# Roof-mounted pan-and-tilt thermal camera

**Who and why**
- Wildlife rangers, farmers and rescue teams search for animals and people at night from a vehicle.
- They change vehicles often, so the camera must go on and off without tools or drilling.

**What it is**
- A stabilised pan-and-tilt thermal camera for a vehicle roof.
- Volume: 400 a year.

**Seeing**
- Find a warm animal 1.5 m long at 1,500 m.
- Field of view at least 15° wide.
- Measure distance to 1,000 m, safely for eyes.
- Steady picture on rough tracks, sharp without refocusing at any working temperature.

**Moving**
- Pan: endless, 120°/s.
- Tilt: 90° up and 90° down, 90°/s.

**On the roof**
- Smooth painted steel, aluminium or glass, slightly curved.
- Footprint within 270 × 240 mm; no higher than 220 mm above the roof in any position of the head.
- At most 2.1 kg, ready for use.
- Holds at 80 km/h with 1 g of braking or swerving.
- Takes a safety strap 35 mm wide.

**Power and data**
- 12 V from the vehicle.
- 3.3 W when parked and watching.
- 7 hours parked without the vehicle's supply, from a battery changed by hand.
- One cable, 7 to 11 mm thick, for supply and wired data; its pull must not reach the connector.
- 2.4 GHz wireless link, which must keep working as the camera pans.

**Environment**
- IP56.
- −20 to +60 °C.

## Design

**What the road does to the mount**

At 80 km/h the frontal area is about 0.08 × 0.15 + 0.216 × 0.047 = 0.022 m². Drag is ½ × 1.2 × 22.2² × 1.2 × 0.022 = 8 N. One g on 1.83 kg adds 18 N. Taken together, 120 mm above the roof, they tip the camera with 3.1 N·m.

Magnets fail on aluminium and glass, so I use pump suction cups rated at 70 N each. Four cups on a curved roof leave one badly seated; three always sit. Two studs stand 144 mm apart and 27 mm ahead of the pan axis, and one stands 80.5 mm behind it. The shortest lever is 107.5 mm, so the worst pull is 3.1 / 0.1075 = 29 N on one cup. A 40 × 20 mm slot in the 5 mm plate takes the strap if a cup lets go.

**One pixel sets the drives**

A 640 × 512 core with 12 µm pixels behind a 25 mm F1.0 lens sees 17.5° × 14°. One pixel is 12 µm / 25 mm = 0.48 mrad, or 0.72 m at 1,500 m, so a 1.5 m animal covers two pixels.

A gear stage with 0.1° of backlash would shift the picture by 3.6 pixels. Both axes are therefore direct drives in preloaded bearings. An inertial sensor in the head feeds the control loops.

Focus is set at 20 °C and must hold from −20 °C to the 71 °C that the case reaches before sun. The athermal lens drifts up to 0.3 µm/K × 51 = 15 µm, within a depth of focus of about 2 × 10 µm × 1.0² = 20 µm. That removes a focus drive.

**A head between two arms**

A single arm would leave one side of the head open and need fewer parts. Its wires would then have to pass the tilt motor's centre, where a 9 mm rotor bore already holds the pivot and its encoder magnet. With two arms, the motor takes one side and a hollow pivot with a 7 mm bore takes the wires on the other.

The head is 33.4 mm wide between faces 34.6 mm apart, which leaves 0.6 mm a side. The tilt axis lies 100.6 mm above the plate. The drum, 35.4 mm in radius, clears the collar by 5.2 mm. The rangefinder sits in a raised housing above the lens.

**Tilt torque**

With the head at 0.30 kg, I estimate:
- two greased lip seals: 6 mN·m
- 0.6 mm of imbalance at 2 g: 3.5 mN·m
- wind on the raised housing: 0.1 N × 41 mm = 4 mN·m
- reaching 90°/s in 0.1 s: 2.5 × 10⁻⁴ kg·m² × 15.7 rad/s² = 4 mN·m

The sum is 18 mN·m, or 32 with dry seals. The motor gives 40 rated and 100 peak. Two stainless 6800 bearings carry the head. The motor side's outer ring is bonded, and the other floats against a wave washer, so heat cannot jam the pair. A padded peg on a 21 mm radius stops the head about 3° past each limit.

**Endless pan**

A cable loop would end the turn, so a twelve-circuit slip ring fills the hollow spindle. The encoder has to go round it: a 34 mm ring magnet on the spindle nut, read from the side.

The turning mass is about 0.65 kg. Reaching 120°/s in 0.1 s takes 5 × 10⁻⁴ × 21 = 10 mN·m. The greased seal adds 14, wind 4, and I allow 10 for bearings, slip ring and imbalance. That makes 38 mN·m, or about 75 with a dry seal, against 100 rated and 250 peak.

Two 6804 bearings stand 12 mm apart under a 50 N wave washer. One g sideways, 46 mm above the upper bearing, loads the lower one with 6.4 × 46 / 12 = 25 N and the upper one with 6.4 × 58 / 12 = 31 N, which is small for this size. If someone pulls the dome while the cups still hold, a step stops the lower bearing after 0.15 mm.

**Power under the floor**

The battery could stand beside the camera, but it would then need an exposed lead and plate area. It goes under the base instead, and its belly fills a cut-out in the plate. Two cells give 7.4 V × 3.2 Ah = 23.7 Wh, or 7.2 h at 3.3 W. The pack is 22.3 mm high and there are 42 mm under the plate, so it hooks out by hand with the camera on the roof.

The processor's 1.6 W goes through a thermal pad into the aluminium floor. Over about 0.03 m² of skin, 3.3 W / (10 × 0.03) raises the case by 11 K in still air, before sun.

**Keeping jets out**

The base shell seals on 1 mm O-rings, squeezed to 0.78 mm. Where parts turn, a silicone lip is bent 0.7 mm against a groove. The pan lip runs 4.7 mm above a 0.3 mm drain gap, so water leaves before it stands on the lip. Each arm cover hooks on at the top and is drawn by one screw over a cone, down onto its foot seal. Membrane vents let base and head breathe.

**Making 400 a year**

Dies for castings do not suit this volume, and bores and seal faces would need machining anyway. The structure is 6061-T6: turned for ring, shell, carrier, spindle and collar, and milled for arms, covers and head. Pockets get radii that end mills can cut, such as 3.5 mm in the battery bay and 5.5 mm in the head. Outside parts are anodised black.

The pivots are turned from stainless 303. The lip seals are compression moulded. The mounting plate, the flat gaskets and the slip ring's stay are laser cut. Motors, bearings, slip ring, core, lens, rangefinder, battery and cups are bought.

**Wires that must pass joints**

Leads climb from the slip ring through a channel under the collar to a link board in the idler arm. One harness returns to the gimbal board in the motor arm, and another enters the head with slack for half a turn. Plugs pass the 7.4 mm collar holes endwise, so nothing is crimped in place. The radio stays in the base, so its signal does not cross the slip ring. A buckle on a post behind the socket takes the cable's pull.

**Building and opening it**

The head is built, focused, closed and tested first. The arms go onto its pivots, then collar, spindle and pan rotor. This yoke drops into the bearing carrier and is held by the nut. Pan board, stay and shell follow. The bottom ring is held 30 mm below the shell while six leads are plugged in, and four long M3 screws close the base. For service, each arm opens by one screw. The base opens by its four, but these lie behind the mounting plate, so four M4 screws come out first.

**Check against the brief**

- Footprint: met, 238 × 216 mm with the plungers out.
- Height: met, 199 mm at the worst tilt angle.
- Mass: met as drawn. The budget is 1,654 g, but the parts add up to about 1.83 kg, mostly through a heavy yoke and head. That leaves 2.1 − 1.83 = 0.27 kg for the larger pack that cold and heat ask for, which has yet to be sized and weighed.
- Hold on curved steel, aluminium or glass, at 80 km/h and 1 g: to be tested. The worst pull on a cup is 29 N against a rated 70 N, but the 26 N sideways rests on grip, which wet or dirty paint lowers. If a larger pack brings the camera to 2.1 kg, these become 29 × 0.12 / 0.1075 = 32 N and 21 + 8 = 29 N. On every drive the strap must be made fast to the vehicle, so that a slipping camera stays off the road, and it must be tested holding the camera without the cups.
- Strap: met, 40 mm slot.
- Pan and tilt travel: met. Speeds: torque is sufficient even with dry seals; to be tested.
- Steadiness on rough tracks: to be tested.
- Field: met, 17.5°, except towards the antenna, whose whip stands before the lens until it is folded down, and steeply downwards, where the camera's own base blocks the view. Detection: to be tested; the geometry gives two pixels and no reserve, and contrast decides the rest.
- Distance: safe for eyes, as the module is class 1. Reaching 1,000 m: to be tested on animals through the window, since the 1,200 m rating names no target and the glass takes some light both ways. If it falls short, a stronger class 1 module must go in.
- Focus over temperature: to be tested. The lens's drift of 15 µm leaves only 5 µm for the core's own growth, for setting the focus and for the sun's heat. These have to be added up before release; if they come to more, the lens needs a focus drive after all.
- 12 V supply: planned behind a 3 A fuse and a cut-off above 17 V, but the boards' circuits are not in the model yet and have to be drawn, then tested. 3.3 W parked: to be tested, since the estimates add up to just that, without margin.
- Seven hours: missed in the cold, since a margin of 3% cannot cover what the cells lose. Before release the pack must grow downwards, as far as a discharge at −20 °C asks; whether it still hooks out above a curved roof has to be worked out. Parked at room temperature it is 7.2 h by calculation, to be tested. Stabilising on the road adds about 0.3 W and leaves 6.6 h.
- Fitting without tools, by three hand pumps, and battery change by hand with the present pack: met.
- Cable: the buckle is made for 7 to 11 mm; how hard a pull it holds is to be tested.
- Wireless link: the pan joint does not lie in its path, as radio and antenna stay in the base. Its strength with the metal head beside the whip, and with the whip folded down, is to be tested.
- IP56: to be tested. At the limits of moulding and metal the lips are bent only 0.3 mm.
- −20 to +60 °C: missed by the battery. The case round it reaches 60 + 11 = 71 °C even before sun, while lithium-ion cells commonly stand 60 °C and may burn when far hotter. Before release it needs cells rated for the heat measured in full sun, which store less and so take more room. Whether any rated so high fit the base is still open, as the sun heats a black case well past 71 °C. The model still has the present pack, without the added size or the heat-rated cells. The rest is to be tested.

I accept two more trade-offs. There are no brakes, so little more than the seals' drag holds the axes when power is off. The battery gives only six tenths of the peak torques.

design.py (build123d, millimetres) builds the pieces and their assembly, and ends with product, the parts list, where each made piece names the folder of its shop programs. Its other words: bodies: what moves as one, the first standing still; joins: how the copies of a body hold; joints: a tree, each at 0 in the pose drawn; holds_by: the pair that keeps a setting, or hand, or load; springs: their two ends; cables: drawn only; order: each copy with the way it comes from, and how far; show: about six seconds of the product at work; bends: pressed aside as the other moves; yearly: how many are made in a year; spec: the ratings, loads, sizes and flows of such a product; turn: leaves its place by turning; drives: what moves each axis; tools: tool points with their payload. Part 1 of 4:

FILE: design.py
"""Two-axis stabilised thermal camera on a suction mount for a vehicle roof."""

import functools
import math

from build123d import *


# ---------------------------------------------------------------- axes
DECK = 47  # top of the mounting plate; the camera's heights count from here
TILT_Z = 100.6
PAN_POSE, TILT_POSE = -13.5, 90
PORT_TURN = 156  # main socket and cable buckle; the antenna mirrors them

# ---------------------------------------------------------------- shop standards
PITCH = {2: 0.4, 2.5: 0.45, 3: 0.5, 4: 0.7, 6: 1}  # ISO 261
CLEAR = {2: 2.4, 2.5: 2.9, 3: 3.4, 4: 4.5, 6: 6.6}  # ISO 273, medium
CAP_HEAD = {2: (3.8, 1.5), 2.5: (4.5, 2), 3: (5.5, 2.5), 4: (7, 3)}  # ISO 4762: head, key
COUNTERBORE = {2: 4.5, 2.5: 5}
SINK = 2.24  # ISO 10642 head, in thread diameters
LEAD = 0.3  # lead-in chamfer
SLIP = 0.06  # play of a pilot or a bonded seat
PRESS = 0.02  # a seat is so much under a pressed pin or ring, and so much over a floating or bonded ring
DOWEL_D, DOWEL_L = 2.5, 6
CORD, PORT_CORD = 1, 0.8  # of the O-rings
GLAND_W, GLAND_DEEP = 1.3, 0.75
CORD_GROOVE_W = 1.5  # of grooves in a face
CAP_GASKET_T, CAP_GAP = 0.5, 0.4  # as cut, and as squeezed
BEZEL_GASKET_T, BEZEL_GAP = 1.2, 0.8  # likewise; it is of sponge
SEAL_PRESS = 0.7  # a face seal's lip is bent so far; the scatter of its moulding (0.2) and of the metal parts (0.2) leave 0.3 at the least
SEAL_ANGLE, SEAL_TIP, SEAL_HEEL, SEAL_FILLET = 40, 0.5, 0.6, 0.5  # the lip's slope, its thickness at the tip, how far in it starts
SLIT = 0.1  # sleeves and grommet are slit, and close round leads that already have their plugs
PLUG_OUT = 2  # a mated JST SH plug stands so far out of its socket
FIT = 0.1  # play round bezel, cap, gaskets and pane, and in a pin's loose hole
PIN_DEEP, BOARD_HOLE = 2.4, 2.2
REAM_STOCK, REAM_ROOM = 0.2, 0.6  # the drill is so much smaller than the reamer, and goes so much deeper
# Depths of blind threads
POST_TAP, MOUNT_TAP, POWER_TAP, TIE_TAP, PAN_POST_TAP = 6.5, 8.5, 4.6, 6, 4
SLIP_TAP, COLLAR_TAP, COVER_TAP, GIMBAL_TAP, LINK_TAP, BEZEL_TAP, CAP_TAP = 4, 3.3, 5.6, 4.8, 3.8, 4, 5

# ---------------------------------------------------------------- mount
PLATE_T, PLATE_EDGE = 5, 0.5
TAIL_X, TAIL_HALF, TAIL_CORNER = -117.5, 46.5, 4
WAIST_X, WAIST_R, WAIST_SWEEP = -75, 106, 61.5
LOBE_END, LOBE_TURN, LOBE_BACK_TURN, LOBE_CORNER = 47.8, 35, 114.5, 8.5
NOTCH_HALF, NOTCH_CORNER = 23.8, 4
NOTCH_X, NOTCH_LEAD = -28.5, 1.2  # the battery hangs in the notch, whose lower edge leads it in
SLOT_AT, SLOT_L, SLOT_W, SLOT_CORNER = (-93, -31.3), 40, 20, 2
STUDS = [(27, -72), (27, 72), (-80.5, 0)]
STUD_M, STUD_L, NUT_H, NUT_AF = 6, 16, 5.2, 10
MOUNT_R, MOUNT_TURN = 35, 55  # four M4
MOUNT_PIN, MOUNT_PIN_D, MOUNT_PIN_L, MOUNT_PIN_DEEP = (-33, 0), 3, 8, 4.5
POST_H, POST_R, POST_W, POST_CORNER = 20, 118, 13, 1
POST_END_Y, POST_FRONT_X, POST_BACK_X, POST_BEVEL = 21.5, -106.5, -119.5, 7
POST_REACH = 18  # past the buckle's middle
POST_SCREWS = [(-112, 28), (-111, 40.5)]
BUCKLE_PITCH, BUCKLE_L, BUCKLE_W, BUCKLE_T, BUCKLE_EDGE = 24, 32, 9.5, 3.5, 0.5
BUCKLE_NOTCH, BUCKLE_NOTCH_Y, BUCKLE_WINDOW = (1.5, 4, 1), 6, (4.5, 1.4, 1.2)  # steps beside the ring's feet, and a window in each end
BUCKLE_D, BUCKLE_BORE, BUCKLE_RING_W, BUCKLE_MIDDLE = 15.5, 11, 5, 10.3

CUP_R, CUP_LIP, CUP_KNEE, CUP_TOP = 36.2, 1, (27.5, 11.8), (24, 18.5)
CUP_BLEND = 0.8
NUB_R, NUB_L, NUB_W, NUB_H, NUB_ROUND = 30.8, 12, 5.5, 2.2, 2
BRACKET_L, BRACKET_W, BRACKET_T, BRACKET_KNEE, BRACKET_FOOT, BRACKET_TAB, BRACKET_HOLE = 37, 43, 1.5, 32, 13, 3, 5.5
SADDLE_X, SADDLE_W, SADDLE_LOW = (-32, 8), 25, 22
PUMP_Z, BARREL_D, BARREL_X = 28.5, 20, (-62, 12)
MOUTH_D, MOUTH_L, MOUTH_LOW, DIMPLE_D, DIMPLE_Z, DIMPLE_DEEP = 22, 11, 17, 2.5, 22, 0.5
PLUNGER_D, PLUNGER_TIP, PLUNGER_STROKE = 17, -94.5, 20
PISTON_D, PISTON_X, PISTON_L, PLUNGER_END = 17.8, -51, 6, 2
PUMP_BORE, BORE_END, PUMP_SPRING = 18, 6, (11, 13)

# ---------------------------------------------------------------- base
BODY_R, FOOT_R = 40.1, 39.4
RING_TOP, SHELL_TOP, SHOULDER_TOP = 18.8, 44.5, 51
SEAM_R = 39.7
SHELL_BORE = 72
SPIGOT_TOP, RING_GLAND_Z = 22.2, 20.4
BAY_HALF, DOOR_H = 23.6, 6.5
BAY_BACK, BAY_FRONT, BAY_CHEEK, BAY_NOSE, BAY_TOP, BAY_CORNER = -27, 34, 26, 11, 17.6, 3.5
BAY_LEAD = 1  # chamfer of the bay's mouth and of the battery's top
CATCH_Z, TOE_Z, CATCH_H, CATCH_D, CATCH_RUN, CATCH_DEEP = 9, 3, 3, 20, 6, 1.5  # ledges for the latch in front and the toe behind
LATCH_W, LATCH_GRIP = 18.6, (12, 4)
LATCH_POST, LATCH_HOLD, LATCH_TRAVEL = (4.5, 9), 1, 1.6
TOE_W, TOE_T, TOE_HOLD, BATTERY_SWING = 9, 2, 1.2, 14  # the battery hooks in by its toe and swings up
BATTERY_PLAY, BATTERY_BELLY, BATTERY_LEAN = 0.25, PLATE_T, 2  # its heel leans in, to clear the plate as it swings
FINGER_GROOVE = (4, 10, 1.2)  # diameter, length, depth
TRAY_R, TRAY_Z, TRAY_LOBE, TRAY_FILLET = 33.5, 19.2, 3.3, 3.2  # room under the power board
TIE_R, TIE_TURN, TIE_SEAT, TIE_L = 32.5, 70, 9.5, 35  # four M3
TIE_WASHER, TIE_BORE = (3.2, 7, 0.5), 7.5  # ISO 7089, captive on the screw; it bridges the O-ring's seat
TIE_GLAND_D = 3 + 2 * GLAND_DEEP  # an O-ring seals on each tie screw's plain shank
RING_POCKET, RING_POCKET_Y, RING_POCKET_DEEP = (13, 11.4), 31.2, 14.5
POWER_SCREW_R, POWER_REST = 30.5, (30.5, 0)
CONTACT_X, CONTACT_SIZE, CONTACT_PIN_D, CONTACT_PITCH = 21, (6, 16), 1.6, 3
CONTACT_LOW, CONTACT_GLAND_Z, CONTACT_WELL = 17, 18.3, (2.4, 0.9)
CONTACT_SEAL_FOOT, CONTACT_LIP = (0.6, 1.4, 0.4), (0.3, 0.7, 1.5)  # inside, outside, height; wall, flare, height
BASE_VENT, VENT_HOLE, VENT_D = (14, 16), 1.5, 6
SHELL_PIN, SHELL_PIN_D, SHELL_PIN_L, SHELL_PIN_DEEP = (-37.8, 0), 1.5, 5, 3
BADGE_Z, BADGE_L, BADGE_H, BADGE_R, BADGE_T = 33.5, 26, 9, 39.5, 0.4
PORT_Z = 31.5
# Ports: turn, thread, pitch, spot face and its distance from the axis
SOCKET_PORT = (PORT_TURN, 12, 1, 16, 38.8)  # M12 x 1
BUTTON_PORT = (180, 8, 0.75, 11, 39.3)  # M8 x 0.75
JACK_PORT = (-PORT_TURN, 6.35, 25.4 / 36, 10, 39.3)  # SMA, 1/4-36 UNS
ANTENNA_NUT, ANTENNA_KNUCKLE, WHIP_R = (44, 53), 64.5, 69.5
WHIP = [(3.9, -5), (4.8, 15), (4.7, 20), (3.8, 42), (3.7, 71.5)]  # radius, height over the hinge
WHIP_TOP, WHIP_POSE = 82, 2
WHIP_BEAD, WHIP_BEAD_PITCH = 0.3, 1.5

# ---------------------------------------------------------------- pan joint
SHOULDER_R, SHOULDER_ARC, SHOULDER_BEND = 39.2, (45.2, 49.4), 14
CARRIER_LOW, CARRIER_GLAND_Z, WELL_Z, WELL_R = 39, 42, 41, 29.5
LIP_R, LIP_TOP = 30.7, 54
PAN_SEAL = (0.7, 2.3, 3, 1)  # the ring's stretch a side, its wall and height, and the root of its lip
PAN_BEARING = (20, 32, 7)  # 6804
PAN_BEARING_Z = (33.8, 45.8)
PAN_WAVE = (26, 30.4, 0.4, 1.6)  # bore, outside, sheet, working height
PAN_LIFT = 0.15  # a pull on the dome lifts the lower bearing so far, against a step round the wave washer
HUB_D, HUB_STEP_D, HUB_BORE = 35, 37, 28
PAN_STATOR_D, PAN_STACK_Z, PAN_STACK, PAN_WINDING = 50, 44, 6, 1.8
PAN_ROTOR_D, PAN_ROTOR_BORE, PAN_ROTOR_LOW, ROTOR_SCREW_R = 57, 54, 43.5, 23
AIR_GAP, TOOTH_W, PAN_SLOTS, PAN_POLES, TILT_SLOTS = 0.3, 2, 24, 28, 12
PAN_LEAD_HOLE, PAN_LEAD_D, PAN_SLEEVE = (-9.5, 21.5), 8, (6.4, 8.4, 3)  # the motor's plug passes
FLANGE_D, FLANGE_Z, SPINDLE_SHOULDER_D = 40, (53.1, 55.4), 23
SPINDLE_LOW, SPINDLE_THREAD, SPINDLE_RELIEF, SPINDLE_BORE = 30, (18, 0.75), (16.8, 33, 34.3), 9
SPINDLE_HOLLOW_D, SPINDLE_HOLLOW_TOP = 13, 47.5
NUT_D, NUT_RIM_D, NUT_RELIEF, NUT_PIN_R, NUT_PIN_D, NUT_PIN_DEEP = 26, 29, 0.4, 11, 1.5, 2
RING_MAGNET_D, RING_MAGNET_H, RING_MAGNET_TOP = 34, 3, 32.6  # 22 to 78 mT at the side-shaft sensor
SLIP_RING_D, SLIP_RING_L, SLIP_FLANGE_D, SLIP_FLANGE_T, SLIP_SEAT_Z, SLIP_SCREW_R = 8.5, 17, 19, 0.8, 54.3, 7.25
SLIP_STUB_D, SLIP_DRUM, SLIP_OUTLET, SLIP_FLATS = 5, (6, 39, 50.2), 2.5, (4, 3.7)
STAY_T, STAY_R, STAY_ARM_W, STAY_KNEE, STAY_POST_H, STAY_PLAY = 1.5, 18, 5, (-5.5, 29.8), 4, 0.3
STUB_OVERRUN = 1  # the slip ring's stub passes so far through the stay
COLLAR_SCREW_GRID, COLLAR_PIN, COLLAR_PIN_L, COLLAR_PIN_DEEP = (24, 20), (16, 0), 5, 3
PAN_POST_H = 5

# ---------------------------------------------------------------- yoke; arms and covers have Z along the tilt axis, from the middle
YOKE_R, COLLAR_LOW, COLLAR_TOP = 39.4, 51.3, 60
SKIRT_R, COLLAR_UNDER = 37.4, 54.6
PAN_TRACK_R, PAN_TRACK_Z = (30.7, 37.2), 56  # the groove on whose roof the pan seal runs
CHANNEL_W, CHANNEL_TOP, CHANNEL_HUB_D, WIRE_AT, WIRE_D = 7.4, 58.4, 20, (6.8, 25.4), 7.4  # a JST SH plug passes endwise
WIRE_SLEEVE = (6.4, 7.8, 1.4)
FOOT_SEAL_R, FOOT_SEAL_Z, FOOT_SEAL_CORNER = 37.1, 19.2, 2.5  # the cover's cord ends on this ring, in a dab of sealant
FOOT_CORD, FOOT_GROOVE_W, FOOT_GROOVE_DEEP = 1.5, 2, 1.1
ARM_IN, ARM_SEAM = 17.3, 21.6
ARM_FOOT = COLLAR_TOP - TILT_Z
ARM_WEB, ARM_LIP, ARM_LIP_R, ARM_LIP_T, ARM_LIP_END = 19.3, 23.9, 28.2, 1.5, -27.5
ARM_FILLET = 2.6
ARM_CORD_R = 30.5
HOOK_R, HOOK_W, HOOK_Z, HOOK_LIFT, HOOK_RAMP = 29.6, 8, 22.9, 1.3, 0.4  # the ramp draws the cover onto its greased cord
FOOT_H, FOOT_X, FOOT_TOP = 6, (10, 23), 26.3
FOOT_SCREW_X, FOOT_PIN_X, FOOT_SCREW_Z, FOOT_SCREW_SEAT = 20, 14, 23.2, 57.8
COVER_SCREW_Y, COVER_SCREW_SEAT = -35.3, 37.2
COVER_POST_W, COVER_POST_TOP, COVER_GLAND_D = 7, 31.4, 4.5
# The post ends in a spigot. The screw pulls the cover over its cone, and so down on the foot seal; its land then carries the seal's 100 N
COVER_SPIGOT_H, COVER_CONE_H, COVER_CONE_ANGLE = 2, 1.2, 30
COVER_SWING, COVER_SWING_Y = 1.5, 31.2  # the cover is hung on its hook, and its foot swings in onto the spigot
GROOVE_TURNS, GROOVE_DEEP, GROOVE_FILLET = (34.5, 46.5), 1.2, 1.6  # degrees from the tilt axis
COVER_RIM_R, COVER_RIM_TOP, COVER_KNEE, COVER_CROWN = 28.5, 24.6, (17, 33.2), 38
COVER_RIB_R, COVER_RIB_Y, COVER_RIB_Z, COVER_FILLET = 35.2, -32.5, 29.6, 3
HOOK_GROOVE, HOOK_SWEEP = (20, 29.9, 22.85, 1.3), 12  # diameter, reach, from, width

# ---------------------------------------------------------------- tilt joint
TILT_BEARING, TILT_BEARING_Z = (10, 19, 5), 18.6  # 6800
TILT_WAVE = (15.3, 18.6, 0.25, 1)
ARM_HUB_R, ARM_BORE = 19, 16
TILT_SEAL = (0.5, 2, 2, 0.6)  # on the pivot's flange; sizes as for the pan seal
TILT_TRACK_R, TILT_TRACK_Z, ARM_HUB_FACE = (11.2, 17.2), 20, 18.8  # the groove on whose floor the tilt seal runs, and the face inside it
IDLER_HUB_TOP, IDLER_HUB_R, IDLER_BOSS_R = 25.6, 21, 12
MOTOR_CUP_Z, TILT_STATOR_D, TILT_STACK_Z, TILT_STACK, TILT_WINDING = (24.5, 30), 35, 26, 5, 1.2
TILT_ROTOR_D, TILT_ROTOR_BORE, TILT_ROTOR_FLAT = 19, 9, 4
PIVOT_FLANGE_D, PIVOT_FLANGE_Z, PIVOT_SHOULDER_D, PIVOT_SCREW_R = 24, (15.2, 18.3), 12, 8.75
DRIVE_PIVOT_TOP, IDLER_PIVOT_TOP, PIVOT_BORE = 31.5, 24.5, 7  # a JST SH plug passes the bore endwise
MAGNET_D, MAGNET_H = 6, 2.5
PLUG_MOUTH, PLUG_HEAD, PLUG_HOLE_D, PLUG_HOLES = (5, 2.8), (9, 1.5), 1.5, [(0, -0.9), (0, 0.9)]
PLUG_RIB, PLUG_RIB_Z = (7.7, 1), (-2.5, -5)
PEG_R, PEG_D, PEG_DEEP, STOP_W, STOP_DEEP, STOP_SWEEP, STOP_WALL = 21, 3, 3.3, 5.5, 2.4, 92, 1
GIMBAL_Z, GIMBAL_T, GIMBAL_W, GIMBAL_LOW, GIMBAL_CORNER, GIMBAL_POST, GIMBAL_POST_D = 33.8, 1, 25, -30.7, 1.5, (7.2, -21), 5
LINK_Z, LINK_T, LINK_W, LINK_Y, LINK_POST, LINK_POST_D = 24.4, 1, 44, (-24, -9.5), (18.6, -20), 4.5  # the board in the idler arm where three leads meet

# ---------------------------------------------------------------- head; Z along the line of sight, Y up, X along the tilt axis
DRUM_R, HEAD_W, HEAD_FRONT, HEAD_BACK = 35.4, 33.4, 23, -23.3
BOSS_TOP, BOSS_HALF, BOSS_LEAN, BOSS_CORNER, BOSS_KNEE = 46, 11.7, 14, 4, -7.7
BOSS_BLEND, BOSS_EDGE = 0.6, 0.4  # round the slope, and along the front
CAP_SCREW_GRID, CAP_SCREW_SEAT = (27.6, 41), -25.2
CAP_LAND = 0.9  # takes the knife edge off the cap
ROOM_W, ROOM_HALF, ROOM_CORNER = 24, 23.5, 5.5
LOFT_W, LOFT_TOP, ROOM_TOP = 19.5, 43.3, 21.5  # the rangefinder's room
BULKHEAD, WINDOW_SIZE, WINDOW_CORNER = (-10, -6), 23.4, 2.6
CHEEK_Y, CHEEK_Z, CHEEK_R, CHEEK_DEEP = 14, (-16, 0), 33, 3.4  # hollows that lighten the top
NOOK_Y, NOOK_SIZE, NOOK_Z = 30.5, (18.5, 11), -13.5  # likewise
WAY_W, WAY_X, WAY_D, SIDE_HOLE_DEEP = 5.2, 13.6, 8, 6  # wire way from the idler pivot
CAP_LIP, CAP_LIP_T, CAP_STEP, CAP_ROOMS = 1, 1.1, -25.8, [(40, -27.8), (35, -29.4), (30, -30.8), (24, -32), (18, -33), (12, -33.7)]  # hollow enough to balance the lens
CAP_NOTCH = 6  # the harness crosses the lip here
BEZEL_T, BEZEL_RIM, BEZEL_CORNER, BEZEL_SCREWS = 2.5, 1, 3, [(12.5, -22.5), (12.5, 26.5)]
BEZEL_RAIL = 1  # the bezel seats on metal along both sides, which sets the gasket's squeeze
CARRIER_T, CARRIER_PLAY, CARRIER_SCREW_GRID, CARRIER_PIN = 2.5, 0.3, (16, 31), (-4.4, 14.4)
CORE_SIZE, CORE_L, CORE_SCREW_PITCH, CORE_NOSE = 21, 13, 17, (20, 1.5)
LENS_THREAD, LENS_D, LENS_PLAY, LENS_HOOD_D, LENS_FRONT = (18, 0.5), 23, 0.15, 29, 30
LENS_NECK_D, LENS_NECK_GAP, LENS_WALL = 26, 0.2, 1.7  # the barrel widens where it passes the bezel, to clear the light of F1.0
ELEMENT_LAND, LENS_THROAT_L = 1, 9  # the flat that an element sits on, and the cone behind the front one
LENS_IN_CORE, FRONT_ELEMENT, REAR_ELEMENT = 4, (26, 3, 1.8), (15, 2, 1)  # diameter, edge, rise
FINDER_Y, FINDER_SIZE, FINDER_SCREWS = 30.5, (17, 22, 22), [(-5, 25), (5, 25), (0, 37.5)]
FINDER_TAP, FINDER_LEAD, FINDER_LEAD_D, SLEEVE = 4.5, (0, 14.2), 3.6, (2.9, 4)
PANE, PANE_T, PANE_LAP = (13, 20), 1, 1.5
HEAD_VENT = (0, 16.3)
WEIGHT_SIZE, WEIGHT_Y, WEIGHT_T, WEIGHT_LEDGE = (22, 10), -17.8, 23.5, 18.7
HEAD_BOARD, HEAD_BOARD_T, HEAD_POST_Y, HEAD_POST_H = (20, 43), 1, 18.5, 10
FLEX_SLOT_X, FLEX_SLOT, FLEX_BEND = 6, (6, 1.6), 2  # each flat cable comes through a slot, and loops once before its stiffener

# ---------------------------------------------------------------- boards in the base
BOARD_T = 1.2
POWER_BOARD_R, PAN_BOARD_R, PAN_BOARD_END, TIE_NOTCH_D = 33.2, (18.2, 35.4), -4, 5
MODULE_X, MODULE_SIZE, PAD_T = -6, (32, 36, 2.5), 0.7  # the pad is squeezed to 0.5
# Sockets: the middle of the mouth on the board, and the way that it faces
POWER_SOCKETS = {"supply": (-12, 19.4, 180), "signals": (-12, 7.1, 180), "button": (-12, -4.5, 180), "pan": (-4, -17, 180), "slip ring": (14, 0, 0), "radio": (-16, -12.5, 180)}
PAN_SOCKETS = {"supply": (2, -24.2, 180), "motor": (-2, 23.6, 180)}
GIMBAL_SOCKETS = {"harness": (2.5, -27.9, 270), "motor": (-11.4, -27.1, 180)}
LINK_SOCKETS = {"slip ring": (7.6, -23.5, 270), "gimbal": (-7.6, -23.5, 270), "head": (-15, -10, 90)}
HEAD_SOCKETS = {"harness": (4, 1, 0), "finder": (-3.4, 13, 0), "core": (-3.4, -8, 0)}

UP, DOWN = (Align.CENTER, Align.CENTER, Align.MIN), (Align.CENTER, Align.CENTER, Align.MAX)


# ================================================================ helpers
def polar(radius, degrees):
    return radius * math.cos(math.radians(degrees)), radius * math.sin(math.radians(degrees))


def around(radius, *turns):
    return [polar(radius, turn) for turn in turns]


def corners(width, height):
    return [(i * width / 2, j * height / 2) for i, j in ((1, 1), (-1, 1), (-1, -1), (1, -1))]


def both_sides(points):
    """A half outline with x > 0, and its mirror image."""
    return [*points, *((-x, y) for x, y in reversed(points))]


def on_top(points, z):
    return [Location((x, y, z)) for x, y in points]


def from_below(points, z):
    return [Location((x, y, z), (180, 0, 0)) for x, y in points]


def rim_at(z):
    """Radius of the dome, z along the tilt axis from the middle."""
    return math.sqrt(YOKE_R**2 - z**2)


def half_section(points):
    """The face that a round piece is revolved from, by (radius, z)."""
    with BuildSketch(Plane.XZ) as section:
        Polygon(*points, align=None)
    return section.sketch


def tube_section(bore, outside, low, high):
    return half_section([(bore / 2, low), (outside / 2, low), (outside / 2, high), (bore / 2, high)])


def gland(radius, z):
    """An O-ring groove in a rising outside profile."""
    low, high = z - GLAND_W / 2, z + GLAND_W / 2
    return [(radius, low), (radius - GLAND_DEEP, low), (radius - GLAND_DEEP, high), (radius, high)]


def blind_hole(d, deep, lead=0):
    Cylinder(d / 2, deep, align=DOWN, mode=Mode.SUBTRACT)
    if lead:
        Cone(d / 2, d / 2 + lead, lead, align=DOWN, mode=Mode.SUBTRACT)


def drill_depth(m, deep, bottoming=False):
    return deep + (1.5 if bottoming else 2) * PITCH[m]


def tapped_hole(m, deep, bottoming=False):
    blind_hole(m, deep)
    blind_hole(m - PITCH[m], drill_depth(m, deep, bottoming))


def reamed_hole(d, deep):
    blind_hole(d, deep)
    blind_hole(round(d - REAM_STOCK, 1), deep + REAM_ROOM)


def countersunk_hole(m, deep):
    blind_hole(CLEAR[m], deep, lead=(SINK * m - CLEAR[m]) / 2)


def at_height(sketch, z):
    return sketch.moved(Location((0, 0, z)))


def round_off(sketch, radius, outer=True, inner=True):
    """The outline with its outer corners, its inner corners or both rounded."""
    if outer:
        sketch = offset(offset(sketch, -radius, mode=Mode.PRIVATE), radius, mode=Mode.PRIVATE)
    if inner:
        sketch = offset(offset(sketch, radius, mode=Mode.PRIVATE), -radius, mode=Mode.PRIVATE)
    return sketch


MOUNT_SCREWS = corners(*polar(2 * MOUNT_R, MOUNT_TURN))
TIE_SCREWS = corners(*polar(2 * TIE_R, TIE_TURN))
POWER_SCREWS = around(POWER_SCREW_R, 60, 180, 300)
PAN_POSTS = around(TIE_R, -90, 0, 90)
STAY_POSTS = PAN_POSTS[::2]
ROTOR_SCREWS = around(ROTOR_SCREW_R, 45, 135, 225, 315)
SLIP_SCREWS = around(SLIP_SCREW_R, 45, 165, 285)
COLLAR_SCREWS = corners(*COLLAR_SCREW_GRID)
FOOT_SCREWS, FOOT_PINS = corners(2 * FOOT_SCREW_X, 2 * FOOT_SCREW_Z), corners(2 * FOOT_PIN_X, 2 * FOOT_SCREW_Z)
WIRE_HOLES = [(WIRE_AT[0], -WIRE_AT[1]), (-WIRE_AT[0], WIRE_AT[1])]
GIMBAL_POSTS, LINK_POSTS = both_sides([GIMBAL_POST]), both_sides([LINK_POST])
PIVOT_SCREWS = around(PIVOT_SCREW_R, 0, 120, 240)
CAP_SCREWS, CARRIER_SCREWS, CORE_SCREWS = corners(*CAP_SCREW_GRID), corners(*CARRIER_SCREW_GRID), corners(CORE_SCREW_PITCH, CORE_SCREW_PITCH)
CARRIER_PINS = [CARRIER_PIN, (-CARRIER_PIN[0], -CARRIER_PIN[1])]
HEAD_POSTS = [(0, HEAD_POST_Y), (0, -HEAD_POST_Y)]
BUCKLE_PLACE = Rot(0, 0, PORT_TURN) * Pos(POST_R, 0, POST_H)
BUCKLE_SCREWS = [tuple((BUCKLE_PLACE * Pos(0, side * BUCKLE_PITCH / 2)).position)[:2] for side in (-1, 1)]
SPIGOT_R = (SHELL_BORE - SLIP) / 2
HUB_LOW, HUB_TOP = PAN_BEARING_Z[0], PAN_BEARING_Z[1] + PAN_BEARING[2]
SPACER_LOW = PAN_BEARING_Z[0] + PAN_BEARING[2]
PAN_BOARD_Z = CARRIER_LOW - PAN_POST_H - BOARD_T
STAY_Z = PAN_BOARD_Z - STAY_POST_H - STAY_T
STUB_END = STAY_Z - STUB_OVERRUN
TILT_BEARING_TOP = TILT_BEARING_Z + TILT_BEARING[2]
CARRIER_TOP = BULKHEAD[1] + CARRIER_T
BEZEL_Z = HEAD_FRONT - BEZEL_T
BEZEL_LEDGE, CAP_FACE = BEZEL_Z - BEZEL_GAP, HEAD_BACK - CAP_GAP
HEAD_BOARD_Z = BULKHEAD[0] - HEAD_POST_H - HEAD_BOARD_T


def drum_at(z):
    return math.sqrt(DRUM_R**2 - z**2)


CAP_HALF = drum_at(CAP_FACE - CAP_LAND)


# ================================================================ mount
def plate_outline():
    waist_start = Vector(WAIST_X, TAIL_HALF)
    waist_end = waist_start + Vector(0, WAIST_R) + Vector(polar(WAIST_R, WAIST_SWEEP - 90))
    tip = waist_end + Vector(polar(LOBE_END, -LOBE_TURN))
    root = tip + Vector(polar((tip.Y - NOTCH_HALF) / math.sin(math.radians(LOBE_BACK_TURN)), -LOBE_BACK_TURN))
    with BuildSketch() as outline:
        with BuildLine():
            Polyline((TAIL_X, 0), (TAIL_X, TAIL_HALF), waist_start)
            RadiusArc(waist_start, waist_end, -WAIST_R)
            Polyline(waist_end, tip, root, (NOTCH_X, NOTCH_HALF), (NOTCH_X, 0))
            mirror(about=Plane.XZ)
        make_face()
        for (x, y), radius in (((TAIL_X, TAIL_HALF), TAIL_CORNER), (tuple(waist_end)[:2], LOBE_CORNER), (tuple(tip)[:2], LOBE_CORNER), (tuple(root)[:2], NOTCH_CORNER), ((NOTCH_X, NOTCH_HALF), NOTCH_CORNER)):
            fillet([outline.vertices().sort_by_distance((x, side * y))[0] for side in (-1, 1)], radius)
        with Locations(SLOT_AT):  # takes the safety strap
            RectangleRounded(SLOT_L, SLOT_W, SLOT_CORNER, mode=Mode.SUBTRACT)
    return outline.sketch


def notch_outline(more=0, z=0):
    with BuildSketch(Plane.XY.offset(z)) as notch:
        with Locations((NOTCH_X - more, 0)):
            RectangleRounded(BODY_R - NOTCH_X + 2 * more, 2 * (NOTCH_HALF + more), NOTCH_CORNER + more, align=(Align.MIN, Align.CENTER))
    return notch.sketch


def make_mounting_plate():
    with BuildPart() as plate:
        extrude(plate_outline(), -PLATE_T, dir=(0, 0, 1))
        chamfer(plate.edges().group_by(Axis.Z)[-1], PLATE_EDGE)
        extrude(notch_outline(NOTCH_LEAD, -PLATE_T), NOTCH_LEAD + FIT, taper=45, mode=Mode.SUBTRACT)
        for spots, d in ((STUDS, CLEAR[STUD_M]), (MOUNT_SCREWS, CLEAR[4]), (POST_SCREWS, CLEAR[3]), ([MOUNT_PIN], MOUNT_PIN_D - PRESS)):
            with Locations(*spots):
                Hole(d / 2)
    return plate.part


def post_outline():
    inner, outer = (BUCKLE_PLACE * Pos(side * POST_W / 2, -POST_REACH) for side in (-1, 1))
    knee = lambda end, x: (x, end.position.Y - (end.position.X - x) / math.tan(math.radians(180 - PORT_TURN)))
    with BuildSketch() as outline:
        Polygon((POST_FRONT_X, POST_END_Y), knee(inner, POST_FRONT_X), tuple(inner.position)[:2], tuple(outer.position)[:2], knee(outer, POST_BACK_X),
                (POST_BACK_X, POST_END_Y + POST_BEVEL), (POST_BACK_X + POST_BEVEL, POST_END_Y), align=None)
        hollow, *others = outline.vertices().sort_by_distance(knee(inner, POST_FRONT_X))
        fillet(others, POST_CORNER)
        fillet(outline.vertices().sort_by_distance(hollow)[0], POST_W)
    return outline.sketch


def make_cable_post():
    with BuildPart() as post:
        extrude(post_outline(), POST_H)
        chamfer(post.edges().group_by(Axis.Z)[-1], PLATE_EDGE)
        with Locations(*on_top(BUCKLE_SCREWS, POST_H), *from_below(POST_SCREWS, 0)):
            tapped_hole(3, POST_TAP)
    return post.part


# ================================================================ base
def bay_outline(more=0):
    with BuildSketch() as bay:
        side = [(BAY_BACK, BAY_HALF), (BAY_CHEEK, BAY_HALF), (BAY_FRONT, BAY_NOSE)]
        Polygon(*((x, -y) for x, y in side), *reversed(side), align=None)
        fillet(bay.vertices(), BAY_CORNER)
        if more:
            offset(amount=more)
    return bay.sketch


@functools.cache
def tray_outline():
    with BuildSketch() as tray:
        Circle(TRAY_R)
        with Locations(*TIE_SCREWS[1:3], POWER_SCREWS[1], POWER_REST):  # lobes carry the power board
            Circle(TRAY_LOBE, mode=Mode.SUBTRACT)
        for tie, screw in zip(TIE_SCREWS[::3], POWER_SCREWS[::2]):
            SlotCenterPoint((Vector(tie) + Vector(screw)) / 2, tie, 2 * TRAY_LOBE, mode=Mode.SUBTRACT)
    return round_off(tray.sketch, TRAY_FILLET, inner=False)


def ring_pockets():
    with BuildSketch() as pockets:
        with GridLocations(0, 2 * RING_POCKET_Y, 1, 2):
            RectangleRounded(*RING_POCKET, BAY_CORNER)
    return pockets.sketch


def contact_slot(more=0, z=0):
    with BuildSketch(Plane.XY.offset(z)) as slot:
        with Locations((CONTACT_X, 0)):
            SlotOverall(CONTACT_SIZE[1] + 2 * more, CONTACT_SIZE[0] + 2 * more, rotation=90)
    return slot.sketch


CATCH_X = (BAY_FRONT + CATCH_DEEP - CATCH_D / 2, BAY_BACK - CATCH_DEEP + CATCH_D / 2)
RING_PROFILE = [(FOOT_R - LEAD, 0), (FOOT_R, LEAD), (SEAM_R, RING_TOP - LEAD), (SEAM_R - LEAD, RING_TOP), (SPIGOT_R, RING_TOP),
                *gland(SPIGOT_R, RING_GLAND_Z), (SPIGOT_R, SPIGOT_TOP - LEAD), (SPIGOT_R - LEAD, SPIGOT_TOP)]


def make_bottom_ring():
    with BuildPart() as ring:
        revolve(half_section([(0, 0), *RING_PROFILE, (0, SPIGOT_TOP)]))
        extrude(bay_outline(), BAY_TOP, mode=Mode.SUBTRACT)
        Box(BODY_R, 2 * BAY_HALF, DOOR_H, align=(Align.MIN, Align.CENTER, Align.MIN), mode=Mode.SUBTRACT)  # the battery's foot shows here
        extrude(bay_outline(BAY_LEAD), BAY_LEAD + FIT, taper=45, mode=Mode.SUBTRACT)
        for x, z in zip(CATCH_X, (CATCH_Z, TOE_Z)):  # the ledges of latch and toe
            with BuildSketch(Plane.XY.offset(z)):
                with Locations((x, 0)):
                    SlotCenterToCenter(CATCH_RUN, CATCH_D, rotation=90)
            extrude(amount=CATCH_H, mode=Mode.SUBTRACT)
        extrude(at_height(tray_outline(), TRAY_Z), SPIGOT_TOP, dir=(0, 0, 1), mode=Mode.SUBTRACT)
        extrude(contact_slot(), TRAY_Z, dir=(0, 0, 1), mode=Mode.SUBTRACT)
        chamfer(min(ring.faces().filter_by(Plane.XY), key=lambda face: abs(face.center().Z - TRAY_Z)).inner_wires()[0].edges(), LEAD)
        with Locations(*on_top([BASE_VENT], TRAY_Z)):
            blind_hole(VENT_HOLE, TRAY_Z)
        extrude(ring_pockets(), RING_POCKET_DEEP, mode=Mode.SUBTRACT)
        with Locations(*from_below(TIE_SCREWS, 0)):
            CounterBoreHole(CLEAR[3] / 2, TIE_BORE / 2, TIE_SEAT)
            blind_hole(TIE_GLAND_D, TIE_SEAT + GLAND_W)
        with Locations(*from_below(MOUNT_SCREWS, 0)):
            tapped_hole(4, MOUNT_TAP)
        with Locations(*from_below([MOUNT_PIN], 0)):
            blind_hole(MOUNT_PIN_D + FIT, MOUNT_PIN_DEEP, LEAD)
        with Locations(*on_top(POWER_SCREWS, SPIGOT_TOP)):
            tapped_hole(2, POWER_TAP)
        with Locations(*on_top([SHELL_PIN], RING_TOP)):
            blind_hole(SHELL_PIN_D + FIT / 2, PIN_DEEP)
    return ring.part


SHELL_OUTSIDE = [(SEAM_R - 0.1, RING_TOP), (SEAM_R, RING_TOP + 0.1), (BODY_R, SHELL_TOP - LEAD), (BODY_R - LEAD, SHELL_TOP)]
SHELL_INSIDE = [(SHELL_BORE / 2 + LEAD, SHELL_TOP), (SHELL_BORE / 2, SHELL_TOP - 2 * LEAD), (SHELL_BORE / 2, RING_TOP + 2 * LEAD), (SHELL_BORE / 2 + LEAD, RING_TOP)]


def port_place(port):
    """On the port's spot face, Z pointing out and Y up."""
    return Rot(0, 0, port[0]) * Location(Plane.YZ.offset(port[4])) * Pos(0, PORT_Z)


def badge_patch(play, outside):
    """The badge's outline on the shell, from the floor of its recess out to a radius."""
    with BuildPart() as patch:
        with BuildSketch(Plane.YZ):
            with Locations((0, BADGE_Z)):
                SlotOverall(BADGE_L - 2 * play, BADGE_H - 2 * play)
        extrude(amount=2 * BODY_R)
        revolve(tube_section(2 * BADGE_R, 2 * outside, 0, SHELL_TOP).rotate(Axis.Z, 180), mode=Mode.INTERSECT)
    return patch.part


def make_badge():
    return badge_patch(2 * FIT, BADGE_R + BADGE_T)


def make_base_shell():
    with BuildPart() as shell:
        revolve(half_section(SHELL_OUTSIDE + SHELL_INSIDE))
        add(badge_patch(0, BODY_R + 1), mode=Mode.SUBTRACT)
        for port in (SOCKET_PORT, BUTTON_PORT, JACK_PORT):
            with Locations(port_place(port)):
                Cylinder(port[3] / 2, 3, align=UP, mode=Mode.SUBTRACT)
                blind_hole(port[1], 6)
        with Locations(*from_below([SHELL_PIN], RING_TOP)):
            blind_hole(SHELL_PIN_D + FIT, SHELL_PIN_DEEP)
    return shell.part


CARRIER_SPIGOT = [(SPIGOT_R - LEAD, CARRIER_LOW), (SPIGOT_R, CARRIER_LOW + 2 * LEAD), *gland(SPIGOT_R, CARRIER_GLAND_Z), (SPIGOT_R, SHELL_TOP), (BODY_R, SHELL_TOP)]
CARRIER_LIP = [(SHOULDER_R, SHOULDER_TOP - LEAD), (SHOULDER_R - LEAD, SHOULDER_TOP), (LIP_R, SHOULDER_TOP), (LIP_R, LIP_TOP - LEAD), (LIP_R - LEAD, LIP_TOP)]
LIFT_STOP, WAVE_SEAT, WAVE_ROOM_R = SPACER_LOW + PAN_LIFT, SPACER_LOW + PAN_WAVE[3], PAN_WAVE[1] / 2 + FIT
FIXED_SEAT_R, FLOATING_SEAT_R, HUB_R = (PAN_BEARING[1] - PRESS) / 2, (PAN_BEARING[1] + PRESS) / 2, (HUB_D - SLIP) / 2
UPPER_SEAT = [(FIXED_SEAT_R + LEAD, HUB_TOP), (FIXED_SEAT_R, HUB_TOP - LEAD), (FIXED_SEAT_R, PAN_BEARING_Z[1]), (HUB_BORE / 2, PAN_BEARING_Z[1])]
LOWER_SEAT = [(FLOATING_SEAT_R + LEAD, HUB_LOW), (FLOATING_SEAT_R, HUB_LOW + LEAD), (FLOATING_SEAT_R, LIFT_STOP), (WAVE_ROOM_R, LIFT_STOP), (WAVE_ROOM_R, WAVE_SEAT), (HUB_BORE / 2, WAVE_SEAT)]
MOTOR_WELL = [(WELL_R + LEAD, LIP_TOP), (WELL_R, LIP_TOP - LEAD), (WELL_R, WELL_Z),
              (HUB_STEP_D / 2, WELL_Z), (HUB_STEP_D / 2, PAN_STACK_Z), (HUB_R, PAN_STACK_Z), (HUB_R, HUB_TOP - LEAD), (HUB_R - LEAD, HUB_TOP)]


def make_bearing_carrier():
    with BuildPart() as carrier:
        with BuildSketch(Plane.XZ):
            with BuildLine():
                Polyline(LOWER_SEAT[0], (HUB_D / 2, HUB_LOW), (HUB_D / 2, CARRIER_LOW), *CARRIER_SPIGOT, (BODY_R, SHOULDER_ARC[0]))
                RadiusArc((BODY_R, SHOULDER_ARC[0]), (SHOULDER_R, SHOULDER_ARC[1]), -SHOULDER_BEND)
                Polyline((SHOULDER_R, SHOULDER_ARC[1]), *CARRIER_LIP, *MOTOR_WELL, *UPPER_SEAT, *reversed(LOWER_SEAT))
            make_face()
        revolve(axis=Axis.Z)
        with Locations(*from_below(TIE_SCREWS, CARRIER_LOW)):
            tapped_hole(3, TIE_TAP)
        with Locations(*from_below(PAN_POSTS, CARRIER_LOW)):
            tapped_hole(2, PAN_POST_TAP)
        with Locations(PAN_LEAD_HOLE):
            Hole(PAN_LEAD_D / 2)
    return carrier.part


# ================================================================ pan joint
SPINDLE_PROFILE = [(SPINDLE_THREAD[0] / 2 - 0.5, SPINDLE_LOW), (SPINDLE_THREAD[0] / 2, SPINDLE_LOW + 0.5),
                   (SPINDLE_THREAD[0] / 2, SPINDLE_RELIEF[1]), (SPINDLE_RELIEF[0] / 2, SPINDLE_RELIEF[1]), (SPINDLE_RELIEF[0] / 2, SPINDLE_RELIEF[2]),
                   (PAN_BEARING[0] / 2 - LEAD, SPINDLE_RELIEF[2]), (PAN_BEARING[0] / 2, SPINDLE_RELIEF[2] + LEAD), (PAN_BEARING[0] / 2, HUB_TOP),
                   (SPINDLE_SHOULDER_D / 2, HUB_TOP), (SPINDLE_SHOULDER_D / 2, FLANGE_Z[0]), ((FLANGE_D - SLIP) / 2 - LEAD, FLANGE_Z[0]),
                   ((FLANGE_D - SLIP) / 2, FLANGE_Z[0] + LEAD), ((FLANGE_D - SLIP) / 2, FLANGE_Z[1] - 0.2), ((FLANGE_D - SLIP) / 2 - 0.2, FLANGE_Z[1])]
SLIP_SEAT_D = SLIP_FLANGE_D + 0.4


def make_pan_spindle():
    with BuildPart() as spindle:
        revolve(half_section([(SPINDLE_BORE / 2, SPINDLE_LOW), *SPINDLE_PROFILE, (SPINDLE_BORE / 2, FLANGE_Z[1])]))
        with Locations((0, 0, FLANGE_Z[1])):
            blind_hole(SLIP_SEAT_D, FLANGE_Z[1] - SLIP_SEAT_Z)
        with Locations(*from_below([(0, 0)], SPINDLE_LOW)):
            blind_hole(SPINDLE_HOLLOW_D, SPINDLE_HOLLOW_TOP - SPINDLE_LOW)
        with Locations(*on_top(SLIP_SCREWS, SLIP_SEAT_Z)):
            tapped_hole(2, SLIP_TAP)
        with Locations(*from_below(COLLAR_SCREWS, FLANGE_Z[0])):
            countersunk_hole(2, 4)
        with Locations(COLLAR_PIN):
            Hole((DOWEL_D + FIT) / 2)
    return spindle.part


SPACER_BORE = PAN_BEARING[0] + 0.2


def make_bearing_spacer():
    with BuildPart() as spacer:
        revolve(tube_section(SPACER_BORE, SPINDLE_SHOULDER_D, SPACER_LOW, PAN_BEARING_Z[1]))
    return spacer.part


NUT_RIM_Z = RING_MAGNET_TOP
NUT_PROFILE = [((NUT_D - SLIP) / 2 - LEAD, SPINDLE_LOW), ((NUT_D - SLIP) / 2, SPINDLE_LOW + LEAD), ((NUT_D - SLIP) / 2, NUT_RIM_Z), (NUT_RIM_D / 2, NUT_RIM_Z),
               (NUT_RIM_D / 2, HUB_LOW - NUT_RELIEF), (SPINDLE_SHOULDER_D / 2, HUB_LOW - NUT_RELIEF), (SPINDLE_SHOULDER_D / 2, HUB_LOW)]
NUT_PINS = around(NUT_PIN_R, 0, 180)


def make_spindle_nut():
    with BuildPart() as nut:
        revolve(half_section([(SPINDLE_THREAD[0] / 2, SPINDLE_LOW), *NUT_PROFILE, (SPINDLE_THREAD[0] / 2, HUB_LOW)]))
        with Locations(*from_below(NUT_PINS, SPINDLE_LOW)):  # for a pin spanner
            blind_hole(NUT_PIN_D, NUT_PIN_DEEP)
    return nut.part

def make_slip_ring_stay():
    """Its fork keeps the slip ring's core from turning, and its disc keeps the leads off the nut and the magnet.
    It is of the carrier's alloy, so heat does not bow it."""
    (x, y), fork = STAY_KNEE, SLIP_FLATS[0] + STAY_PLAY
    with BuildPart() as stay:
        with BuildSketch():
            Circle(STAY_R)
            with Locations((x, 0)):
                SlotCenterToCenter(2 * y, STAY_ARM_W, rotation=90)
            for post in STAY_POSTS:  # the arms bend round the pan board's sockets
                SlotCenterPoint((Vector(post) + Vector(x, math.copysign(y, post[1]))) / 2, post, STAY_ARM_W)
            with Locations((-SLIP_STUB_D / 2 - STAY_PLAY, 0)):
                RectangleRounded(2 * STAY_R, fork, 0.5, align=(Align.MIN, Align.CENTER), mode=Mode.SUBTRACT)
            with Locations(*STAY_POSTS):
                Circle(CLEAR[2] / 2, mode=Mode.SUBTRACT)
        extrude(amount=STAY_T)
    return stay.part


def seal_section(seat, track, size):
    """A face seal as moulded, from its foot: ring, crotch, the lip's tip and sealing edge, heel. Track is the height of the face that bends the lip."""
    stretch, wall, high, root = size
    bore, back, slope = seat - stretch, seat - stretch + wall, math.radians(SEAL_ANGLE)
    heel, crotch = Vector(back - SEAL_HEEL, high), Vector(back, high + SEAL_HEEL * math.tan(slope) - root / math.cos(slope))
    edge = heel + Vector(polar((track + SEAL_PRESS - high) / math.sin(slope), SEAL_ANGLE))
    tip = edge + Vector(polar(SEAL_TIP, SEAL_ANGLE - 90))
    return [(bore, high), (bore, 0), (back, 0), *((point.X, point.Y) for point in (crotch, tip, edge, heel))]


def face_seal(points):
    with BuildPart() as seal:
        with BuildSketch(Plane.XZ) as section:
            Polygon(*points, align=None)
            fillet([section.vertices().sort_by_distance(corner)[0] for corner in points[3::3]], SEAL_FILLET)
        revolve(axis=Axis.Z)
    return seal.part


PAN_SEAL_SECTION = seal_section(LIP_R, PAN_TRACK_Z - SHOULDER_TOP, PAN_SEAL)


def make_pan_lip_seal():
    """Stretched onto the carrier's lip, it runs under the collar, outside every screw and wire hole. Spray presses its lip on, and drains by the gap 5 below.
    The lip presses with 1.4 N: a drag of 0.014 N m in PTFE grease, and 0.05 N m dry."""
    return face_seal(PAN_SEAL_SECTION)


# ================================================================ yoke
@functools.cache
def foot_seal_path():
    with BuildSketch() as path:
        Circle(FOOT_SEAL_R)
        with Locations((0, FOOT_SEAL_Z)):
            Rectangle(2 * YOKE_R, YOKE_R, align=(Align.CENTER, Align.MIN), mode=Mode.INTERSECT)
        fillet(path.vertices(), FOOT_SEAL_CORNER)
    return path.sketch


@functools.cache
def channel_outline():
    with BuildSketch() as channel:
        SlotCenterPoint((0, 0), WIRE_HOLES[0], CHANNEL_W)
        Circle(CHANNEL_HUB_D / 2)
    return channel.sketch


def pan_track():
    with BuildSketch() as track:
        Circle(PAN_TRACK_R[1])
        Circle(PAN_TRACK_R[0], mode=Mode.SUBTRACT)
    return track.sketch


COLLAR_OUTSIDE = [(YOKE_R - 0.1, COLLAR_LOW), (YOKE_R, COLLAR_LOW + 0.1), (YOKE_R, COLLAR_TOP - 0.2), (YOKE_R - 0.2, COLLAR_TOP)]
COLLAR_INSIDE = [(FLANGE_D / 2, FLANGE_Z[1]), (FLANGE_D / 2, COLLAR_UNDER + LEAD), (FLANGE_D / 2 + LEAD, COLLAR_UNDER), (SKIRT_R, COLLAR_UNDER), (SKIRT_R, COLLAR_LOW + LEAD), (SKIRT_R + LEAD, COLLAR_LOW)]


def make_collar():
    with BuildPart() as collar:
        revolve(half_section([*COLLAR_OUTSIDE, (0, COLLAR_TOP), (0, FLANGE_Z[1]), *COLLAR_INSIDE]))
        extrude(at_height(channel_outline(), CHANNEL_TOP), CHANNEL_TOP - COLLAR_UNDER, dir=(0, 0, -1), mode=Mode.SUBTRACT)
        extrude(at_height(pan_track(), COLLAR_UNDER), PAN_TRACK_Z - COLLAR_UNDER, dir=(0, 0, 1), mode=Mode.SUBTRACT)
        with BuildSketch(Plane.XY.offset(COLLAR_TOP)):
            with PolarLocations(0, 2):
                add(offset(foot_seal_path(), FOOT_GROOVE_W / 2, mode=Mode.PRIVATE))
                add(offset(foot_seal_path(), -FOOT_GROOVE_W / 2, mode=Mode.PRIVATE), mode=Mode.SUBTRACT)
        extrude(amount=-FOOT_GROOVE_DEEP, mode=Mode.SUBTRACT)
        for spots, d in ((WIRE_HOLES, WIRE_D), (FOOT_SCREWS, CLEAR[2.5])):
            with Locations(*on_top(spots, COLLAR_TOP)):
                Hole(d / 2)
        with Locations(*on_top(FOOT_SCREWS, FOOT_SCREW_SEAT)):
            blind_hole(COUNTERBORE[2.5], FOOT_SCREW_SEAT - COLLAR_UNDER)
        with Locations(*on_top(FOOT_PINS, COLLAR_TOP)):
            reamed_hole(DOWEL_D - PRESS, PIN_DEEP)
        with Locations(*from_below([COLLAR_PIN], FLANGE_Z[1])):
            reamed_hole(DOWEL_D - PRESS, COLLAR_PIN_DEEP)
        with Locations(*from_below(COLLAR_SCREWS, FLANGE_Z[1]), *from_below(ROTOR_SCREWS, COLLAR_UNDER)):  # blind, since rain falls on the collar here
            tapped_hole(2, COLLAR_TAP, bottoming=True)
    return collar.part


def arch(radius, low):
    """Half a circle about the tilt axis on straight legs."""
    with BuildSketch() as shape:
        with BuildLine():
            CenterArc((0, 0), radius, 0, 180)
            Polyline((-radius, 0), (-radius, low), (radius, low), (radius, 0))
        make_face()
    return shape.sketch


def arched(section, low):
    """A half section in XZ, swung over the tilt axis and run down both legs to y = low."""
    with BuildPart() as body:
        revolve(section, Axis.Z, 180)
        extrude(section + mirror(section, Plane.YZ, mode=Mode.PRIVATE), -low, dir=(0, -1, 0))
    return body.part


def dome_slice(low, high):
    with BuildSketch(Plane.XZ) as section:
        Circle(YOKE_R)
        with Locations((0, low)):
            Rectangle(YOKE_R, high - low, align=Align.MIN, mode=Mode.INTERSECT)
    return section.sketch


@functools.cache
def arm_lip():
    with BuildSketch() as lip:
        add(arch(ARM_LIP_R, ARM_LIP_END))
        add(arch(ARM_LIP_R - ARM_LIP_T, ARM_FOOT), mode=Mode.SUBTRACT)
    return lip.sketch


@functools.cache
def arm_hook():
    with BuildSketch() as hook:
        Circle(HOOK_R)
        with Locations((0, ARM_LIP_R - ARM_LIP_T / 2)):
            Rectangle(HOOK_W, HOOK_R, align=(Align.CENTER, Align.MIN), mode=Mode.INTERSECT)
    return hook.sketch


@functools.cache
def arm_feet():
    with BuildSketch() as feet:
        with Locations(*both_sides([(sum(FOOT_X) / 2, ARM_FOOT + FOOT_H / 2)])):
            Rectangle(FOOT_X[1] - FOOT_X[0], FOOT_H)
    return feet.sketch


@functools.cache
def cover_post():
    with BuildSketch() as post:
        with Locations((0, COVER_SCREW_Y)):
            add(arch(COVER_POST_W / 2, ARM_FOOT - COVER_SCREW_Y))
    return post.sketch


@functools.cache
def motor_cup():
    """The stator's cup with the two posts of the gimbal board."""
    with BuildSketch() as cup:
        Circle(ARM_HUB_R)
        with Locations(*((x, y + GIMBAL_POST_D / 2) for x, y in GIMBAL_POSTS)):
            SlotCenterToCenter(GIMBAL_POST_D, GIMBAL_POST_D, rotation=90)
    return round_off(cup.sketch, ARM_FILLET, outer=False)


@functools.cache
def link_posts():
    with BuildSketch() as posts:
        with Locations(*LINK_POSTS):
            Circle(LINK_POST_D / 2)
    return posts.sketch


def stop_track(wall=0):
    """The stop peg runs here."""
    with BuildSketch() as track:
        SlotArc(Edge.make_three_point_arc(*around(PEG_R, -90 - STOP_SWEEP, -90, -90 + STOP_SWEEP)), STOP_W + 2 * wall)
    return track.sketch


@functools.cache
def arm_pocket(driven):
    """The hollow between lip, feet and hub."""
    with BuildSketch() as pocket:
        add(arch(ARM_LIP_R - ARM_LIP_T, ARM_FOOT + FOOT_H))
        add(cover_post(), mode=Mode.SUBTRACT)
        if driven:
            add(motor_cup(), mode=Mode.SUBTRACT)
        else:
            Circle(IDLER_HUB_R, mode=Mode.SUBTRACT)
            add(stop_track(STOP_WALL), mode=Mode.SUBTRACT)
            Rectangle(2 * ARM_LIP_R, STOP_W + 2 * STOP_WALL, mode=Mode.SUBTRACT)  # the track's ends are tied to the lip
            for post in LINK_POSTS:  # a rib joins each post to the hub
                SlotCenterPoint(Vector(post) * 0.8, post, LINK_POST_D + 0.5, mode=Mode.SUBTRACT)
    return round_off(pocket.sketch, ARM_FILLET, inner=False)


COVER_SPIGOT_LOW, COVER_CONE_LOW = COVER_POST_TOP - COVER_SPIGOT_H, COVER_POST_TOP - COVER_CONE_H


def arm_body(driven):
    """What both arms share."""
    with BuildPart() as arm:
        add(arched(dome_slice(ARM_IN, ARM_SEAM), ARM_FOOT))
        extrude(at_height(arm_pocket(driven), ARM_WEB), ARM_SEAM, dir=(0, 0, 1), mode=Mode.SUBTRACT)
        for outline, low, high in ((arm_lip(), ARM_SEAM, ARM_LIP), (arm_hook(), HOOK_Z, ARM_LIP), (arm_feet(), ARM_SEAM, FOOT_TOP), (cover_post(), ARM_SEAM, COVER_SPIGOT_LOW)):
            extrude(at_height(outline, low), high - low, dir=(0, 0, 1))
        with Locations((0, COVER_SCREW_Y, COVER_CONE_LOW)):
            Cylinder(COVER_POST_W / 2, COVER_SPIGOT_H - COVER_CONE_H, align=DOWN)
            Cone(COVER_POST_W / 2, COVER_POST_W / 2 - COVER_CONE_H * math.tan(math.radians(COVER_CONE_ANGLE)), COVER_CONE_H, align=UP)
        revolve(half_section([(HOOK_R - HOOK_RAMP - FIT, HOOK_Z - FIT), (HOOK_R + FIT, HOOK_Z - FIT), (HOOK_R + FIT, HOOK_Z + HOOK_RAMP + FIT)]), mode=Mode.SUBTRACT)
        with BuildSketch(Plane.XY.offset(ARM_SEAM)):  # groove of the cover's cord
            add(arch(ARM_CORD_R + CORD_GROOVE_W / 2, ARM_FOOT))
            add(arch(ARM_CORD_R - CORD_GROOVE_W / 2, ARM_FOOT), mode=Mode.SUBTRACT)
        extrude(amount=-GLAND_DEEP, mode=Mode.SUBTRACT)
        with Locations((0, COVER_SCREW_Y, COVER_POST_TOP)):
            tapped_hole(2, COVER_TAP)
            blind_hole(COVER_GLAND_D, GLAND_DEEP)
        for x, d in ((FOOT_SCREW_X, 2.5), (FOOT_PIN_X, DOWEL_D + FIT)):
            with Locations(*(Location((side * x, ARM_FOOT, FOOT_SCREW_Z), (90, 0, 0)) for side in (-1, 1))):
                blind_hole(d, FOOT_H + 1)
    return arm.part


def bearing_seat(d, top, through):
    """The lip seal's track, the bearing's seat up to top, and the bore beyond it."""
    seat, (inner, outer) = d / 2, TILT_TRACK_R
    return half_section([(0, ARM_IN), (outer + LEAD, ARM_IN), (outer, ARM_IN + LEAD), (outer, TILT_TRACK_Z), (inner, TILT_TRACK_Z), (inner, ARM_HUB_FACE),
                         (seat + LEAD, ARM_HUB_FACE), (seat, ARM_HUB_FACE + LEAD), (seat, top), (ARM_BORE / 2, top), (ARM_BORE / 2, through), (0, through)])


# No outer ring is pressed, so the thin bearings keep their clearance: the motor's is bonded, the idler's floats
TILT_SEAT_D = TILT_BEARING[1] + PRESS
MOTOR_SEAT, IDLER_SEAT = (TILT_SEAT_D, TILT_BEARING_TOP), (TILT_SEAT_D, TILT_BEARING_TOP + TILT_WAVE[3])
STATOR_SEAT_D, WINDING_ROOM_D = TILT_STATOR_D + SLIP, TILT_STATOR_D - 1.4


def make_motor_arm():
    with BuildPart() as arm:
        add(arm_body(True))
        extrude(at_height(motor_cup(), ARM_SEAM), MOTOR_CUP_Z[1] - ARM_SEAM, dir=(0, 0, 1))
        with Locations(*on_top(GIMBAL_POSTS, MOTOR_CUP_Z[1])):
            Cylinder(GIMBAL_POST_D / 2, GIMBAL_Z - MOTOR_CUP_Z[1], align=UP)
        with Locations((0, 0, MOTOR_CUP_Z[1])):
            blind_hole(STATOR_SEAT_D, MOTOR_CUP_Z[1] - TILT_STACK_Z, LEAD)
            blind_hole(WINDING_ROOM_D, MOTOR_CUP_Z[1] - MOTOR_CUP_Z[0])
        revolve(bearing_seat(*MOTOR_SEAT, MOTOR_CUP_Z[1]), mode=Mode.SUBTRACT)
        with Locations(*on_top(GIMBAL_POSTS, GIMBAL_Z)):
            tapped_hole(2, GIMBAL_TAP)
    return arm.part


def make_idler_arm():
    with BuildPart() as arm:
        add(arm_body(False))
        with Locations((0, 0, ARM_SEAM)):
            Cylinder(IDLER_BOSS_R, IDLER_HUB_TOP - ARM_SEAM, align=UP)
        extrude(at_height(link_posts(), ARM_SEAM), LINK_Z - ARM_SEAM, dir=(0, 0, 1))
        with Locations(*on_top(LINK_POSTS, LINK_Z)):
            tapped_hole(2, LINK_TAP)
        revolve(bearing_seat(*IDLER_SEAT, IDLER_HUB_TOP), mode=Mode.SUBTRACT)
        extrude(at_height(stop_track(), ARM_IN), STOP_DEEP, dir=(0, 0, 1), mode=Mode.SUBTRACT)
    return arm.part
